Hairdressers cut for most of the day and want hair cutting scissors that are light, quiet to close and easy to look after at the chair. They hold one half still with the ring finger, work the other with the thumb, and often turn the scissors over between cuts. Many rest the little finger on a support; some want it removed or on the other side.

The scissors meet wet hair, sweat, dye and daily disinfectant. The handles need a lasting colour, so that each stylist knows their own pair. Stylists set the closing tension themselves with the salon's flat screwdriver (tip 0.8 x 4 mm) and no other tool.

We expect to sell 4,000 pairs a year. We are a general cutlery and hand tool firm with sheet cutting, presswork, machining, grinding, welding and heat treatment. Outside suppliers offer castings, forgings, sintered parts, mouldings, coatings and standard hardware.

| Need | Target or limit |
|---|---|
| Trade size 5.5 inch, ring to tip | 137 to 143 mm |
| Length with little finger support | at most 170 mm |
| Thickness when shut | at most 9 mm |
| Usable edge | at least 50 mm |
| Finger openings | pass an 18 mm finger |
| Mass | at most 35 g |
| Opening for cleaning | at least 90 degrees |
| Heavy cut at mid edge, repeated | 30 N at the thumb |
| Worst squeeze at mid edge, occasional | 60 N at the thumb, no lasting bend |
| Push on little finger support, acting alone | 20 N, no lasting bend |
| Tension setting holds | 1 month of daily use |
| Time between regrinds | at least 6 months |
| When shut | no edge exposed |
| Cost to make | at most 40 dollars a pair |

## Design

**What the hand and the hair ask for**

The thumb's 60 N is the governing load. With the ring centre 61 mm behind the pivot and hair at mid edge, 36 mm ahead, the edge force is 60 x 61 / 36 = 102 N. The pivot carries the sum, 162 N. The little finger's 20 N acts far behind the rings, so it bends the handle more than its size suggests.

**Design decisions**

1. **Level rings, and one shape for both halves.** Stylists turn the scissors over, so both rings lie equally far from the pivot. An offset thumb ring suits one grip better, but needs two different handle blanks. Here the thumb half is the finger half turned over, and one blank serves 8,000 handles a year. Each blade reaches 66 mm from the pivot and the rings end 74.2 mm behind it, which gives 140.2 mm.

2. **Steel only where it cuts.** One-piece steel halves would avoid a joint. The two aluminium handles weigh about 12 g of the 25 g total; the same shapes in steel would weigh 12 x 7.8 / 2.7 = 35 g and bring the pair to 48 g, over the limit. So steel blades sit in 6061-T6 handles, which also take an anodised colour.

3. **Forged handles.** I estimate a handle milled from plate at 14 dollars and a forged one at under 6. On two handles that saves 16 of the 40 dollars allowed. Forging asks for a flat parting through the ring, 3 degrees of draft and 1.4 mm rounds, which also suit fingers. Only the inner face, pocket, rest seat and holes are machined.

4. **A slim ring, and a shank that holds 60 N.** The ring band is 3.1 mm wide and 5 mm thick, round an opening of 24.2 x 20.2 mm. The shank's neck is about 3.6 x 5.2 mm with rounded corners, a section modulus of about 8 mm³, and lies 24 mm from the ring centre. Its stress is 60 x 24 / 8 = 180 MPa, against a yield of 276 MPa. The ring's band, with its tapped holes, is still to be worked out.

5. **Blades that touch only where they should.** High-carbon 420 stainless (1.4034), tempered at 200 C, should reach about 55 HRC. 440C would hold an edge longer but costs more, and I expect to reach the regrind target without it. The blade is 2.2 mm thick and 9 mm wide at the root, 0.9 mm wide at the tip. Its outer face slopes 10 degrees down to a 45 degree bevel. A 75 mm radius hollow, 0.12 mm deep near the pivot and running out at 57 mm, leaves a narrow line along the edge and a flat ride behind the pivot. The edge is slightly curved, and each blade is bowed about 0.65 mm toward its mate, so that the edges press together at a crossing point that travels to the tips.

6. **Hidden studs join blade to handle.** Epoxy alone, in a pocket with 0.2 mm a side, would let the blade tilt by 0.4 mm in 13 mm while it cures, which is nearly 2 mm at the ring. Two studs of the handle itself, 6 mm apart with 0.02 mm of play, hold the angle to 0.2 degrees. The rear one is round. The fore one is a diamond pin, so the spacing may be 0.08 mm off. Across the tang the studs carry 60 x 54.2 / 6 = 542 N and 60 x 48.2 / 6 = 482 N, or 110 and 115 MPa of shear. They are riveted into countersinks, 0.15 mm below the sliding face. Separate pins would add four pieces.

7. **Handles that cross without rubbing.** The steel stands 0.15 mm above each handle, so 0.3 mm separates the aluminium faces. This level runs back to a step slanted by 28 degrees, which leaves room for the other handle to cross. Behind it both rings lie in one plane.

8. **A pivot set with one screwdriver.** The screw runs in the finger blade and threads into the thumb blade (M3 x 0.35). Its 1 mm slot across a 5.1 mm head takes the salon's 0.8 x 4 mm tip. A locknut would need a second tool. Instead a nylon pellet lies across the thread and drags in the blade's thread at any setting. The journal ends 0.5 mm short of the thumb blade, so the head clamps and the bowed blades act as the spring. A nylon cup under the head slides on the finger blade. With the head on top of the handle the stack would be 3.9 + 3.9 + 0.5 + 1.4 = 9.7 mm; sunk in a 6.4 mm recess it is 8.0 mm.

9. **A stop that sets the tips.** A clear polyurethane cap on the thumb ring meets the finger ring quietly. Forged rings vary, so the cap sits on an M2 stud that the factory turns from inside the ring with the halves shut. One turn moves the tips by 0.4 x 66 / 60 = 0.44 mm, and there is a turn and a half each way. A fixed cap would need sorting by height.

10. **A finger rest for either ring.** Both rings have the same flat and M2.5 x 0.35 hole. The rest stands 16.5 mm from its seat. Its 3.2 mm collar seats on the flat and takes the bending; an O-ring round it keeps it from working loose.

**How each piece is made**

- Blades: laser cut, bowed, drilled, countersunk, and reamed or tapped while soft; hardened, ground, polished and honed. The finger blade's pivot bore is ground after hardening.
- Handles: drop forged, aged to T6, milled, drilled, tapped, blasted and anodised.
- Tension screw: turned 420, slotted, cross drilled, hardened, journal ground.
- Finger rest: turned 420, hardened and polished.
- Bumper stud: turned 303 stainless with a broached socket.
- Washer and pellet: turned from nylon rod.
- Bumper: injection moulded.
- Bought: one nitrile O-ring, 3 x 0.7 mm.

**From loose halves to a set pair**

1. Bed each tang in epoxy over its studs, wipe the ride clean and rivet the studs.
2. Press the washer onto the screw and the pellet into it. Lay the halves together, oil them and turn the screw in.
3. Set the tension and true the bow of the blades by hand.
4. Put the O-ring on the rest and screw it down to its collar.
5. Open the halves, run in the bumper stud and snap on the cap. Shut them and set 0.4 mm of tip overlap, then wick in thread-locking adhesive.
6. Test the cut on wet tissue.

**Check against the brief**

| Target | Verdict |
|---|---|
| Ring to tip | Met: 140.2 mm |
| Length with support | Met: about 155 mm |
| Thickness | Met: 8.0 mm, over the screw head |
| Usable edge | Met: 60 mm |
| Finger openings | Met: 20.2 mm at the narrowest |
| Mass | Met: 25 g |
| Opening | Met: 152 degrees |
| 30 N, repeated | Life to be tested; by calculation 90 MPa in the neck, one way |
| 60 N squeeze | Neck and studs met by calculation, at 180 MPa and 115 MPa of shear (yield 0.58 x 276 = 160 MPa); ring band to be worked out; the cross-drilled pivot screw to be tested |
| 20 N on support | Neck and rest met by calculation: 20 x 54 / 8 = 135 MPa in the neck, 94 MPa in the collar, 60 MPa in the stud's 2 mm relief (20 x 15.1 / 1.6 = 189 N over 3.14 mm²). Not shown for the aluminium under the collar: 189 N plus the tightening bears on the edge of a 3.1 mm² ring. Work this out, and widen the collar, its flat and its O-ring if it yields |
| Tension holds | To be tested |
| Regrind interval | To be tested |
| Sweat, dye, disinfectant; lasting colour | Not shown: a whole pair must be soaked and rubbed |
| No edge exposed | Met at rest: edges lie 0.3 to 0.5 mm inside the backs; under a hard squeeze, to be tested |
| Cost | Not costed: prices and assembly time must be added up before release; the shared forging, 420 steel and common blade outline serve it |

**Trade-offs I accept, and open points**

- The slim neck isn't made for 60 N at every cut, nor for 20 N on the rest at every cut. Both at once, bending the same way, would pass yield.
- A 60 N squeeze on something hard at the heel would put nearly 700 N on the pivot. The screw's cross-drilled thread is the weak section there. Its stress is yet to be worked out, and this needs a test.
- The rest's thread holds by only 1.65 mm, because the band is slim.
- At the lightest tension the first third of the edge relies on the hand to press it.
- Some pairs will fall outside the bumper's range and must be paired anew.
- Riveting cracks the anodic layer on the stud heads, so disinfectant there needs a soak test. This stays open: the heads need a seal, which isn't in the model yet.

design.py (build123d, millimetres) builds the pieces and their assembly, and ends with product, the parts list, where each made piece names the folder of its shop programs.

FILE: design.py
"""Hair cutting scissors, 5.5 inch: hardened stainless blades in forged, anodised aluminium handles."""
from functools import cache
from math import atan2, degrees, radians, sqrt, tan

from build123d import *


# Each half is built about the pivot: x toward the tip, z outward from the plane in which the blades slide.
# The thumb half is the finger half turned over about x.

# Blades: 420 in its high-carbon grade 1.4034, quenched and tempered at 200 C
BLADE_LENGTH = 66
BLADE_WIDTH = 9
BLADE_THICK = 2.2
TANG_X = -11  # centre of the tang's round end
HEEL_STEP = 0.3  # shut, each edge lies 0.3 (heel) to 0.5 (tip) inside the back of the other blade
HEEL = (5.2, HEEL_STEP - BLADE_WIDTH / 2)  # the cutting edge runs from here through EDGE_MID to EDGE_TIP
EDGE_MID = (35, -3)
EDGE_TIP = (BLADE_LENGTH, -0.2)
BACK_TIP = (BLADE_LENGTH, 0.7)
TIP_RADIUS = 0.3
EDGE_ANGLE = 45
FACE_ANGLE = 10  # slope of the outer face from the edge to the back
FACE_LOW = 0.55  # height of the outer face over the ends of the edge
SHOULDER_SLANT = 10  # the outer face ends in a slanted shoulder at the heel
EDGE_START = 0.6  # the edge begins this far ahead of the shoulder
HOLLOW_RADIUS, HOLLOW_DEPTH = 75, 0.12  # hollow grind of the inner face
HOLLOW_START, HOLLOW_END = -2.5, 57  # the flat behind it is the ride
PIVOT_BORE = 3.5
# The set: a free blade bows toward its mate, gently from the ride through the pivot and more near the tip, 0.65 in all.
# The blades are the pivot's spring: shut, they bear on ride and tips only, with 1.5 N at the tips and a gap of 0.15 to 0.25 between
SET_BOWS = [(-14, 43, 0.5), (46, 65, 1.5)]  # from x, to x, degrees

# Tang fixing: two studs of the handle fit reamed holes, set the blade's angle, and are riveted into countersinks
STUDS = [(-5, 0), (TANG_X, 0)]
STUD_HOLE, STUD_SINK = 2.5, 3.8
STUD_D, STUD_SWELL = STUD_HOLE - 0.02, 0.06  # as milled; riveting swells it, as far as the hole allows
DIAMOND_WIDTH = 2  # the fore stud is a diamond pin, so that both go in with their distance 0.08 off; epoxy fills its reliefs
LAND_WIDTH = 4  # the tang lies on this land round the studs
GLUE_GAP, GLUE_FILM = 0.2, 0.1  # epoxy at the pocket's wall and on its floor

# Handles
NOSE_RADIUS = 5.7
NOSE_HEIGHT = 3.9
RING_THICK = 5
RAMP = (-12, -44)  # between these x the outer face falls from the nose to the ring
RING_CENTRE = (-59.2, -15.3)
RING_LENGTH, RING_WIDTH, RING_BAND = 30.4, 26.4, 3.1
RING_END_RADIUS = 12
RING_TILT = 22
# corners of the shank, from the nose to the ring: x, y, radius
OUTER_SIDE = [(-21, -NOSE_RADIUS, 60), (-38, -8.4, 10), (-45.5, -17.3, 20)]
INNER_SIDE = [(-12.3, NOSE_RADIUS, 6), (-26, -1, 60), (-47, -8.3, 12)]
HANDLE_ROUND = 1.4
DRAFT = 3  # of the forging
STEP_X, STEP_ANGLE = -20, 28  # the step past which the other handle crosses
STEEL_PROUD = 0.15  # the blades stand above the aluminium
WALL_END = 2.2  # the pocket's walls end blunt at this x
RECESS_D = 6.4  # round the washer, in the finger handle
SCREW_CLEARANCE = 3.5  # round the end of the screw, in the thumb handle

# Pivot: the screw runs in the finger blade and is threaded into the thumb blade; one screwdriver sets the tension.
# A nylon pellet lies across its thread; the blade's thread presses into both domed ends, and their friction keeps any setting
PIVOT_THREAD, PIVOT_PITCH, PIVOT_SINK = 3, 0.35, 3.4
THREAD_PLAY = 0.03  # off the screw's pitch diameter, class 6g, so that steel runs free in steel
PELLET_HOLE, PELLET_AT = 1.5, -4  # in the middle of the engaged thread
PELLET_D, PELLET_LENGTH = PELLET_HOLE + 0.08, PIVOT_THREAD + 0.1
HEAD_D = 5.1
HEAD_SIDE, HEAD_DOME = 1, 0.4
SLOT_WIDTH, SLOT_DEPTH = 1, 0.8
SLOT_TURN = -10
JOURNAL_D, JOURNAL_LENGTH = PIVOT_BORE - 0.04, 2.2  # ends short of the thumb blade, so the head clamps
RELIEF_D, RELIEF_WIDTH = 2.5, 0.8
SCREW_LENGTH, SCREW_CHAMFER = 5.3, 0.25
WASHER_FLOOR = 0.5
WASHER_HEIGHT = 1.5
WASHER_D, WASHER_CUP, WASHER_BORE = RECESS_D - 0.4, HEAD_D - 0.1, 3.7  # the cup grips the head, slides on the finger blade, and turns clear of the recess

# Finger rest: its collar is screwed down on a flat of the ring, inside an O-ring whose friction keeps it tight
REST_THREAD, REST_PITCH = 2.5, 0.35
REST_FLAT = 0.2
REST_LENGTH = 16.5
REST_COLLAR_D, REST_COLLAR = 3.2, 0.55
REST_FOOT_D, REST_FOOT = 4.2, 1.6
REST_WAIST_D, REST_WAIST_AT = 3, 6.5
REST_FLARE_D, REST_DOME, REST_ROUND = 5.8, 1.4, 1.8  # the bulb: flank and dome, rounded where they meet
REST_STUD, REST_CHAMFER = RING_BAND - REST_FLAT - 0.1, 0.25  # ends inside the band
REST_NECK_D, REST_NECK = 2, 0.9  # thread relief
O_RING_BORE, O_RING_CORD = 3, 0.7  # a slim cord, which leaves room for the collar

# Bumper: a clear cap, snapped over the ball of a steel stud. Once the pivot is tensioned, a hexagon key inside the ring
# turns the stud by its socket to set the overlap of the tips; then thread-locking adhesive is wicked in from that side
BUMPER_TURN = -13  # its place on the side of the ring, degrees
BUMPER_D, BUMPER_FOOT_D, BUMPER_HEIGHT = 3.9, 4.5, 4.2
BUMPER_SKIN = 0.6  # over the ball: thin, so that a hard squeeze doesn't bare the edges
BUMPER_GAP, BUMPER_DISH = 0.5, 0.6  # under the foot's rim and its middle: room to go in a turn and a half
BUMPER_THREAD, BUMPER_PITCH = 2, 0.4
STEM_LENGTH, STEM_CHAMFER = 2.5, 0.25  # ends inside the band at any setting
SOCKET_AF, SOCKET_DEPTH = 0.9, 1  # as in an ISO 4026 M2 set screw, for the ISO 2936 key of 0.9
PILOT_D, PILOT_DEPTH, PILOT_ANGLE = 0.95, SOCKET_DEPTH + 0.4, 140  # drilled past the socket, as room for the broach's chips

LEAN = 30
FULL_OPEN = 152  # the back of each blade meets the other half's ring

RING = Pos(RING_CENTRE) * Rot(Z=RING_TILT)
END_CENTRE, END_FLANK = RING_LENGTH / 2 - RING_END_RADIUS, RING_WIDTH / 2 - RING_END_RADIUS
SIDE_CENTRE = (END_CENTRE**2 - END_FLANK**2) / (2 * END_FLANK)  # the ring is an oval of four tangent arcs
RING_SIDE_RADIUS = SIDE_CENTRE + RING_WIDTH / 2
REST_SEAT = RING * Pos(REST_FLAT - RING_LENGTH / 2, 0) * Rot(Y=-90)
BUMPER_SEAT = RING * Pos(0, -SIDE_CENTRE) * Rot(Z=BUMPER_TURN) * Pos(0, RING_SIDE_RADIUS) * Rot(X=-90)
PILOT_POINT = PILOT_D / 2 / tan(radians(PILOT_ANGLE / 2))
PELLET_SEAT = Pos(Z=PELLET_AT) * Rot(Y=90)
BALL_RADIUS, BALL_AT = BUMPER_D / 2 - BUMPER_SKIN, BUMPER_HEIGHT - BUMPER_D / 2
BALL_NECK = (BUMPER_THREAD / 2, BALL_AT - sqrt(BALL_RADIUS**2 - (BUMPER_THREAD / 2) ** 2))
STEP = Pos(STEP_X, -NOSE_RADIUS) * Rot(Z=-STEP_ANGLE)
EDGE_SLANT = degrees(atan2(EDGE_TIP[1] - HEEL[1], EDGE_TIP[0] - HEEL[0]))
HOLLOW_AXIS = Pos(HOLLOW_START, 0, HOLLOW_DEPTH) * Rot(Y=degrees(atan2(HOLLOW_DEPTH, HOLLOW_END - HOLLOW_START))) * Pos(Z=-HOLLOW_RADIUS)
OUTER_FACE = Plane(Pos(*HEEL, FACE_LOW) * Rot(Z=EDGE_SLANT) * Rot(X=FACE_ANGLE))


def cutting_edge():
    arc = Edge.make_three_point_arc(HEEL, EDGE_MID, EDGE_TIP)
    return arc.trim(EDGE_START / arc.length, 1)


def blade_outline():
    half = BLADE_WIDTH / 2
    with BuildSketch() as outline:
        with BuildLine():
            ThreePointArc(HEEL, EDGE_MID, EDGE_TIP)
            Line(EDGE_TIP, BACK_TIP)
            TangentArc((0, half), BACK_TIP, tangent=(1, 0))
            Line((0, half), (TANG_X, half))
            CenterArc((TANG_X, 0), half, 90, 180)
            Polyline((TANG_X, -half), (HEEL[0] - HEEL_STEP, -half), HEEL)
        make_face()
        fillet(outline.vertices().group_by(Axis.X)[-1], TIP_RADIUS)
    return outline.sketch


@cache
def blade():
    """What both blades share."""
    # Drawn straight, as its mate presses it back from its set, and without the slight twist of such blades
    with BuildPart() as part:
        extrude(blade_outline(), BLADE_THICK)
        # outer face, from the shoulder to the tip
        with BuildSketch(OUTER_FACE):
            Rectangle(2 * BLADE_LENGTH, 4 * BLADE_WIDTH, rotation=-SHOULDER_SLANT - EDGE_SLANT, align=(Align.MIN, Align.CENTER))
        extrude(amount=BLADE_THICK, mode=Mode.SUBTRACT)
        # bevel of the cutting edge
        edge = cutting_edge()
        with BuildSketch(Plane(edge @ 0, x_dir=edge.arc_center - edge @ 0, z_dir=edge % 0)):
            run = 1 / tan(radians(EDGE_ANGLE))
            Polygon((-run, -1), (run, 1), (-run, 1), align=None)
        revolve(axis=Axis(edge.arc_center, (0, 0, 1)), revolution_arc=degrees((edge.length + 1) / edge.radius), mode=Mode.SUBTRACT)
        # hollow of the inner face, which leaves a narrow ride line along the edge
        with BuildSketch(Plane(HOLLOW_AXIS * Rot(Y=90) * Rot(Z=90))):
            Circle(HOLLOW_RADIUS)
        extrude(amount=BLADE_LENGTH, mode=Mode.SUBTRACT)
        with Locations(*[Pos(stud) * Rot(X=180) for stud in STUDS]):
            CounterSinkHole(STUD_HOLE / 2, STUD_SINK / 2, counter_sink_angle=90)
    return part.part


def make_finger_blade():
    with BuildPart() as part:
        add(blade())
        Hole(PIVOT_BORE / 2)
    return part.part


def make_thumb_blade():
    with BuildPart() as part:
        add(blade())
        with Locations(Rot(X=180)):
            CounterSinkHole(PIVOT_THREAD / 2, PIVOT_SINK / 2, counter_sink_angle=90)
    return part.part


def oval(inset=0):
    """The outside of the ring, or a line that far within it."""
    turn = degrees(atan2(SIDE_CENTRE, END_CENTRE))
    with BuildSketch() as sketch:
        with BuildLine():
            for way in (1, -1):
                CenterArc((way * END_CENTRE, 0), RING_END_RADIUS - inset, 90 - 90 * way - turn, 2 * turn)
                CenterArc((0, -way * SIDE_CENTRE), RING_SIDE_RADIUS - inset, 90 - 90 * way + turn, 180 - 2 * turn)
        make_face()
    return RING * sketch.sketch


def handle_outline():
    with BuildSketch() as outline:
        with BuildLine():
            Polyline((0, NOSE_RADIUS), *[c[:2] for c in INNER_SIDE + OUTER_SIDE[::-1]], (0, -NOSE_RADIUS))
            CenterArc((0, 0), NOSE_RADIUS, -90, 180)
        make_face()
        add(oval())
        for x, y, radius in INNER_SIDE + OUTER_SIDE:
            fillet(outline.vertices().sort_by_distance((x, y, 0))[0], radius)
    return outline.sketch


def handle_side(height):
    """Ring, shank and nose on one side of the forging's parting, drafted and rounded."""
    with BuildPart() as part:
        extrude(handle_outline() - oval(RING_BAND), height, dir=(0, 0, 1))
        draft(part.faces().filter_by(Plane.XY, reverse=True), Plane.XY, DRAFT)
        if height > RING_THICK / 2:
            with BuildSketch(Plane.XZ):
                with BuildLine():
                    ramp = Spline((RAMP[0], height), (RAMP[1], RING_THICK / 2), tangents=((-1, 0), (-1, 0)))
                    end = RING_CENTRE[0] - RING_LENGTH
                    Polyline(ramp @ 1, (end, RING_THICK / 2), (end, height + 1), (RAMP[0], height + 1), ramp @ 0)
                make_face()
            extrude(amount=2 * RING_WIDTH, both=True, mode=Mode.SUBTRACT)
        top = [f for f in part.faces() if f.normal_at().Z > 0.9]
        fillet([e for f in top for e in f.edges() if sum(e in g.edges() for g in top) == 1], HANDLE_ROUND)
    return part.part


@cache
def handle_body():
    with BuildPart() as part:
        add(handle_side(NOSE_HEIGHT))
        add(handle_side(RING_THICK / 2).mirror(Plane.XY))
    return part.part


def tang_pocket():
    with BuildSketch() as pocket:
        SlotCenterPoint((0, 0), (TANG_X, 0), BLADE_WIDTH + 2 * GLUE_GAP)
        with Locations((WALL_END, 0)):
            Rectangle(BLADE_WIDTH, 3 * NOSE_RADIUS, align=(Align.MIN, Align.CENTER))
    return pocket.sketch


def stud_section(across, diamond):
    with BuildSketch() as section:
        if diamond:
            SlotOverall(across, DIAMOND_WIDTH, rotation=90)
        else:
            Circle(across / 2)
    return section.sketch


def stud(riveted, diamond):
    """It stands on the land, at z = 0. Before riveting it is longer, by the metal that fills hole and countersink."""
    shank, head, height = STUD_HOLE / 2, STUD_SINK / 2 - STEEL_PROUD, BLADE_THICK - STEEL_PROUD
    with BuildPart() as rivet:
        with BuildSketch():
            add(stud_section(STUD_D + STUD_SWELL, diamond))
            Circle(shank, mode=Mode.INTERSECT)
        extrude(amount=-height)
        with Locations((0, 0, -height)):
            Cone(head, shank, head - shank, align=(Align.CENTER, Align.CENTER, Align.MIN))
    milled = stud_section(STUD_D, diamond)
    return rivet.part if riveted else extrude(milled, -rivet.part.volume / milled.area)


@cache
def handle(riveted):
    """What both handles share, before or after the studs are riveted."""
    studs = [Pos(*at, BLADE_THICK) * stud(riveted, diamond) for at, diamond in zip(STUDS, (True, False))]
    with BuildPart() as part:
        add(handle_body())
        # inner face as far as the step, and the pocket
        with BuildSketch(Plane(STEP).offset(STEEL_PROUD)):
            Rectangle(BLADE_LENGTH, BLADE_LENGTH, align=(Align.CENTER, Align.MIN))
        extrude(amount=-RING_THICK, mode=Mode.SUBTRACT)
        extrude(tang_pocket(), BLADE_THICK + GLUE_FILM, mode=Mode.SUBTRACT)
        # land and studs
        with BuildSketch(Plane.XY.offset(BLADE_THICK)):
            SlotArc(Edge.make_line(*STUDS), LAND_WIDTH)
        extrude(amount=GLUE_FILM)
        add(studs)
        # either ring takes the finger rest
        with BuildSketch(Plane(REST_SEAT)):
            Circle(RING_THICK)
        extrude(amount=RING_BAND, mode=Mode.SUBTRACT)
        with Locations(REST_SEAT):
            Hole(REST_THREAD / 2, RING_BAND + 1)
    return part.part


def make_finger_handle(riveted=True):
    with BuildPart() as part:
        add(handle(riveted))
        Hole(RECESS_D / 2)
    return part.part


def make_thumb_handle(riveted=True):
    with BuildPart() as part:
        add(handle(riveted))
        Hole(SCREW_CLEARANCE / 2)
        with Locations(BUMPER_SEAT):
            Hole(BUMPER_THREAD / 2, RING_BAND + 1)
    return part.part


def screw_profile():
    """Radius and height, from the top of the head to the end of the thread; z = 0 is under the head."""
    head, journal, relief, thread = HEAD_D / 2, JOURNAL_D / 2, RELIEF_D / 2, PIVOT_THREAD / 2
    neck = -JOURNAL_LENGTH - RELIEF_WIDTH
    with BuildLine() as line:
        TangentArc((0, HEAD_SIDE + HEAD_DOME), (head, HEAD_SIDE), tangent=(1, 0))
        Polyline((head, HEAD_SIDE), (head, 0), (journal, 0), (journal, journal - thread - JOURNAL_LENGTH), (thread, -JOURNAL_LENGTH),
                 (relief, -JOURNAL_LENGTH), (relief, neck), (thread, neck),
                 (thread, SCREW_CHAMFER - SCREW_LENGTH), (thread - SCREW_CHAMFER, -SCREW_LENGTH), (0, -SCREW_LENGTH))
    return line.line


def rest_profile():
    """Radius and height, from the top of the bulb to the end of the stud; z = 0 is the collar's seat."""
    bulb, waist, foot = REST_FLARE_D / 2, REST_WAIST_D / 2, REST_FOOT_D / 2
    collar, neck, thread = REST_COLLAR_D / 2, REST_NECK_D / 2, REST_THREAD / 2
    with BuildLine() as line:
        dome = TangentArc((0, REST_LENGTH), (bulb, REST_LENGTH - REST_DOME), tangent=(1, 0))
        ThreePointArc(dome @ 1, (waist, REST_WAIST_AT), (foot, REST_FOOT))
        fillet(line.vertices().sort_by(Axis.X)[-1], REST_ROUND)
        Polyline((foot, REST_FOOT), (foot, REST_COLLAR), (collar, REST_COLLAR), (collar, 0), (neck, 0), (neck, -REST_NECK), (thread, -REST_NECK),
                 (thread, REST_CHAMFER - REST_STUD), (thread - REST_CHAMFER, -REST_STUD), (0, -REST_STUD))
    return line.line


def bumper_stud_profile():
    """Radius and height, from the top of the ball to the end of the thread; z = 0 is the side of the ring."""
    thread = BUMPER_THREAD / 2
    with BuildLine() as line:
        TangentArc((0, BALL_AT + BALL_RADIUS), BALL_NECK, tangent=(1, 0))
        Polyline(BALL_NECK, (thread, STEM_CHAMFER - STEM_LENGTH), (thread - STEM_CHAMFER, -STEM_LENGTH), (0, -STEM_LENGTH))
    return line.line


def pellet_profile():
    """Radius and height, from one domed end to the other; z = 0 is the screw's axis."""
    side, end = PELLET_D / 2, PELLET_LENGTH / 2
    rim = sqrt(end**2 - side**2)
    with BuildLine() as line:
        for way in (1, -1):
            TangentArc((0, way * end), (side, way * rim), tangent=(1, 0))
        Line((side, rim), (side, -rim))
    return line.line


def turned(profile):
    with BuildPart() as part:
        with BuildSketch(Plane.XZ):
            with BuildLine():
                add(profile)
                Line(*[tuple(v) for v in profile.vertices() if abs(v.X) < 1e-6])
            make_face()
        revolve(axis=Axis.Z)
    return part.part


def make_tension_screw():
    with BuildPart() as part:
        add(turned(screw_profile()))
        with Locations((0, 0, HEAD_SIDE + HEAD_DOME)):
            Box(2 * HEAD_D, SLOT_WIDTH, 2 * SLOT_DEPTH, mode=Mode.SUBTRACT)
        with Locations(PELLET_SEAT):
            Hole(PELLET_HOLE / 2)
    return part.part


def make_lock_pellet():
    return turned(pellet_profile())


def make_washer():
    with BuildPart() as part:
        with BuildSketch():
            Circle(WASHER_D / 2)
        extrude(amount=WASHER_HEIGHT)
        with Locations((0, 0, WASHER_HEIGHT)):
            CounterBoreHole(WASHER_BORE / 2, WASHER_CUP / 2, WASHER_HEIGHT - WASHER_FLOOR)
    return part.part


def make_finger_rest():
    return turned(rest_profile())


def make_bumper_stud():
    with BuildPart() as part:
        add(turned(bumper_stud_profile()))
        with BuildSketch(Plane.XY.offset(-STEM_LENGTH)):
            RegularPolygon(SOCKET_AF / 2, 6, major_radius=False)
        extrude(amount=SOCKET_DEPTH, mode=Mode.SUBTRACT)
        with BuildSketch(Plane.XZ.shift_origin((0, 0, -STEM_LENGTH))):
            Polygon((0, 0), (PILOT_D / 2, 0), (PILOT_D / 2, PILOT_DEPTH), (0, PILOT_DEPTH + PILOT_POINT), align=None)
        revolve(axis=Axis.Z, mode=Mode.SUBTRACT)
    return part.part


def make_bumper():
    foot, dome = BUMPER_FOOT_D / 2, BUMPER_D / 2
    with BuildLine() as line:
        top = CenterArc((0, BALL_AT), dome, 90, -88)
        TangentArc(top @ 1, (foot, BUMPER_GAP), tangent=top % 1)
        Polyline((foot, BUMPER_GAP), (dome, BUMPER_GAP), (BUMPER_THREAD / 2, BUMPER_DISH), BALL_NECK)
        TangentArc((0, BALL_AT + BALL_RADIUS), BALL_NECK, tangent=(1, 0))
    return turned(line.line)


def make_o_ring():
    with BuildPart() as part:
        Torus((O_RING_BORE + O_RING_CORD) / 2, O_RING_CORD / 2)
    return part.part


if __name__ == "__main__":
    finger_handle, thumb_handle = make_finger_handle(), make_thumb_handle()
    upright, turned_over = Rot(Y=-90 - LEAN) * Rot(X=90), Rot(X=180)
    pivot = Vector(0, 0, -(upright * turned_over * thumb_handle).bounding_box().min.Z)
    finger = Pos(pivot) * upright
    thumb = finger * turned_over
    screw = finger * Pos(Z=BLADE_THICK + WASHER_FLOOR) * Rot(Z=SLOT_TURN)
    assembly = Compound(children=[
        finger * finger_handle,  # Finger handle-1
        finger * make_finger_blade(),  # Finger blade-1
        finger * REST_SEAT * make_finger_rest(),  # Finger rest-1
        finger * REST_SEAT * Pos(Z=REST_COLLAR / 2) * make_o_ring(),  # O-ring-1
        thumb * thumb_handle,  # Thumb handle-1
        thumb * make_thumb_blade(),  # Thumb blade-1
        thumb * BUMPER_SEAT * make_bumper_stud(),  # Bumper stud-1
        thumb * BUMPER_SEAT * make_bumper(),  # Bumper-1
        finger * Pos(Z=BLADE_THICK) * make_washer(),  # Washer-1
        screw * make_tension_screw(),  # Tension screw-1
        screw * PELLET_SEAT * make_lock_pellet(),  # Lock pellet-1
    ])

    front, back = (0, -1, 0), (0, 1, 0)
    rest_way, bumper_way = Plane(finger * REST_SEAT).z_dir, Plane(thumb * BUMPER_SEAT).z_dir
    purple = "#b56cbf anodised aluminium"
    rest_hole = {"male": False, "d": REST_THREAD, "pitch": REST_PITCH, "from": REST_SEAT.position, "to": (REST_SEAT * Pos(Z=REST_FLAT - RING_BAND)).position}
    bumper_hole = {"male": False, "d": BUMPER_THREAD, "pitch": BUMPER_PITCH, "from": BUMPER_SEAT.position, "to": (BUMPER_SEAT * Pos(Z=-RING_BAND)).position}
    product = {
        "name": "Hair cutting scissors",
        "yearly": 4000,

        "pieces": {
            "Finger handle": {"folder": "finger_handle", "material": "aluminium 6061-T6", "finish": purple, "set": True, "threads": [rest_hole]},
            "Thumb handle": {"folder": "thumb_handle", "material": "aluminium 6061-T6", "finish": purple, "set": True, "threads": [rest_hole, bumper_hole]},
            "Finger blade": {"folder": "finger_blade", "material": "stainless steel 420", "finish": "polished stainless steel"},
            "Thumb blade": {"folder": "thumb_blade", "material": "stainless steel 420", "finish": "polished stainless steel",
                            "threads": [{"male": False, "d": PIVOT_THREAD, "pitch": PIVOT_PITCH, "from": (0, 0, 0), "to": (0, 0, BLADE_THICK)}]},
            "Tension screw": {"folder": "tension_screw", "material": "stainless steel 420", "finish": "polished stainless steel",
                              "threads": [{"male": True, "d": PIVOT_THREAD, "pitch": PIVOT_PITCH, "from": (0, 0, -JOURNAL_LENGTH - RELIEF_WIDTH), "to": (0, 0, -SCREW_LENGTH)}]},
            "Lock pellet": {"folder": "lock_pellet", "material": "PA6", "finish": "black plastic"},
            "Washer": {"folder": "washer", "material": "PA6", "finish": "black plastic"},
            "Finger rest": {"folder": "finger_rest", "material": "stainless steel 420", "finish": "polished stainless steel",
                            "threads": [{"male": True, "d": REST_THREAD, "pitch": REST_PITCH, "from": (0, 0, -REST_NECK), "to": (0, 0, -REST_STUD)}]},
            "Bumper stud": {"folder": "bumper_stud", "material": "stainless steel 303", "finish": "stainless steel",
                            "threads": [{"male": True, "d": BUMPER_THREAD, "pitch": BUMPER_PITCH, "from": (0, 0, BUMPER_DISH), "to": (0, 0, -STEM_LENGTH)}]},
            "Bumper": {"folder": "bumper", "material": "TPU", "finish": "clear"},
            "O-ring": {"bought": f"ORING {O_RING_BORE}x{O_RING_CORD}", "material": "rubber NBR", "finish": "black rubber"},
        },
        "bodies": {
            "finger half": ["Finger handle-1", "Finger blade-1", "Finger rest-1", "O-ring-1"],
            # the screw is set with a screwdriver and then turns with the thumb blade, so it has no joint of its own
            "thumb half": ["Thumb handle-1", "Thumb blade-1", "Bumper stud-1", "Bumper-1", "Tension screw-1", "Lock pellet-1", "Washer-1"],
        },
        "joins": [
            ["Finger blade-1", "Finger handle-1", "glue"], ["Finger handle-1", "Finger blade-1", "stake"],
            ["Thumb blade-1", "Thumb handle-1", "glue"], ["Thumb handle-1", "Thumb blade-1", "stake"],
            ["Bumper stud-1", "Thumb handle-1", "glue"], ["Bumper-1", "Bumper stud-1", "snap"],
            ["Washer-1", "Tension screw-1", "press"], ["Lock pellet-1", "Tension screw-1", "press"],
        ],
        "joints": [{"name": "open", "type": "hinge", "on": "finger half", "moves": "thumb half", "at": pivot, "axis": back,
                    "range": [0, FULL_OPEN], "lifted": True, "holds_by": ["Washer-1", "Finger blade-1"]}],
        "stops": [{"joint": "open", "at": 0, "between": ["Bumper-1", "Finger handle-1"]},
                  {"joint": "open", "at": FULL_OPEN, "between": ["Thumb blade-1", "Finger handle-1"]}],
        "order": [
            {"group": "thumb half", "steps": [
                {"put": ["Thumb handle-1"]},
                {"put": ["Thumb blade-1"], "from": front, "travel": 10}]},
            {"put": ["@thumb half"]},
            {"group": "finger half", "steps": [
                {"put": ["Finger handle-1"]},
                {"put": ["Finger blade-1"], "from": back, "travel": 10}]},
            {"put": ["@finger half"], "from": front, "travel": 15},
            {"group": "screw", "steps": [
                {"put": ["Tension screw-1"]},
                {"put": ["Washer-1"], "from": back, "travel": 10},
                {"put": ["Lock pellet-1"], "from": Plane(screw * PELLET_SEAT).z_dir, "travel": 6}]},
            {"put": ["@screw"], "from": front, "travel": 15},
            {"group": "rest", "steps": [
                {"put": ["Finger rest-1"]},
                {"put": ["O-ring-1"], "from": -rest_way, "travel": 6}]},
            {"put": ["@rest"], "from": rest_way, "travel": 10},
            # the tensioned halves are opened to take the bumper, and shut on it to set the tips; only then is the stud locked
            {"put": ["Bumper stud-1"], "from": bumper_way, "travel": 10},
            {"put": ["Bumper-1"], "from": bumper_way, "travel": 10},
        ],
        "show": [{"move": {"open": angle}, "seconds": seconds} for angle, seconds in ((35, 0.9), (0, 0.7), (90, 1.4), (0, 1.4), (35, 0.8), (0, 0.8))],
        "stands": False,
        "spec": {"grams": 25, "loads": [
            {"joint": "open", "newtons": 60},  # the full force of a thumb
            {"on": "Finger rest-1", "newtons": 20, "way": Plane(finger * RING).y_dir,  # and of a little finger
             "at": (finger * REST_SEAT * Pos(Z=REST_LENGTH - REST_DOME)).position}]},
    }
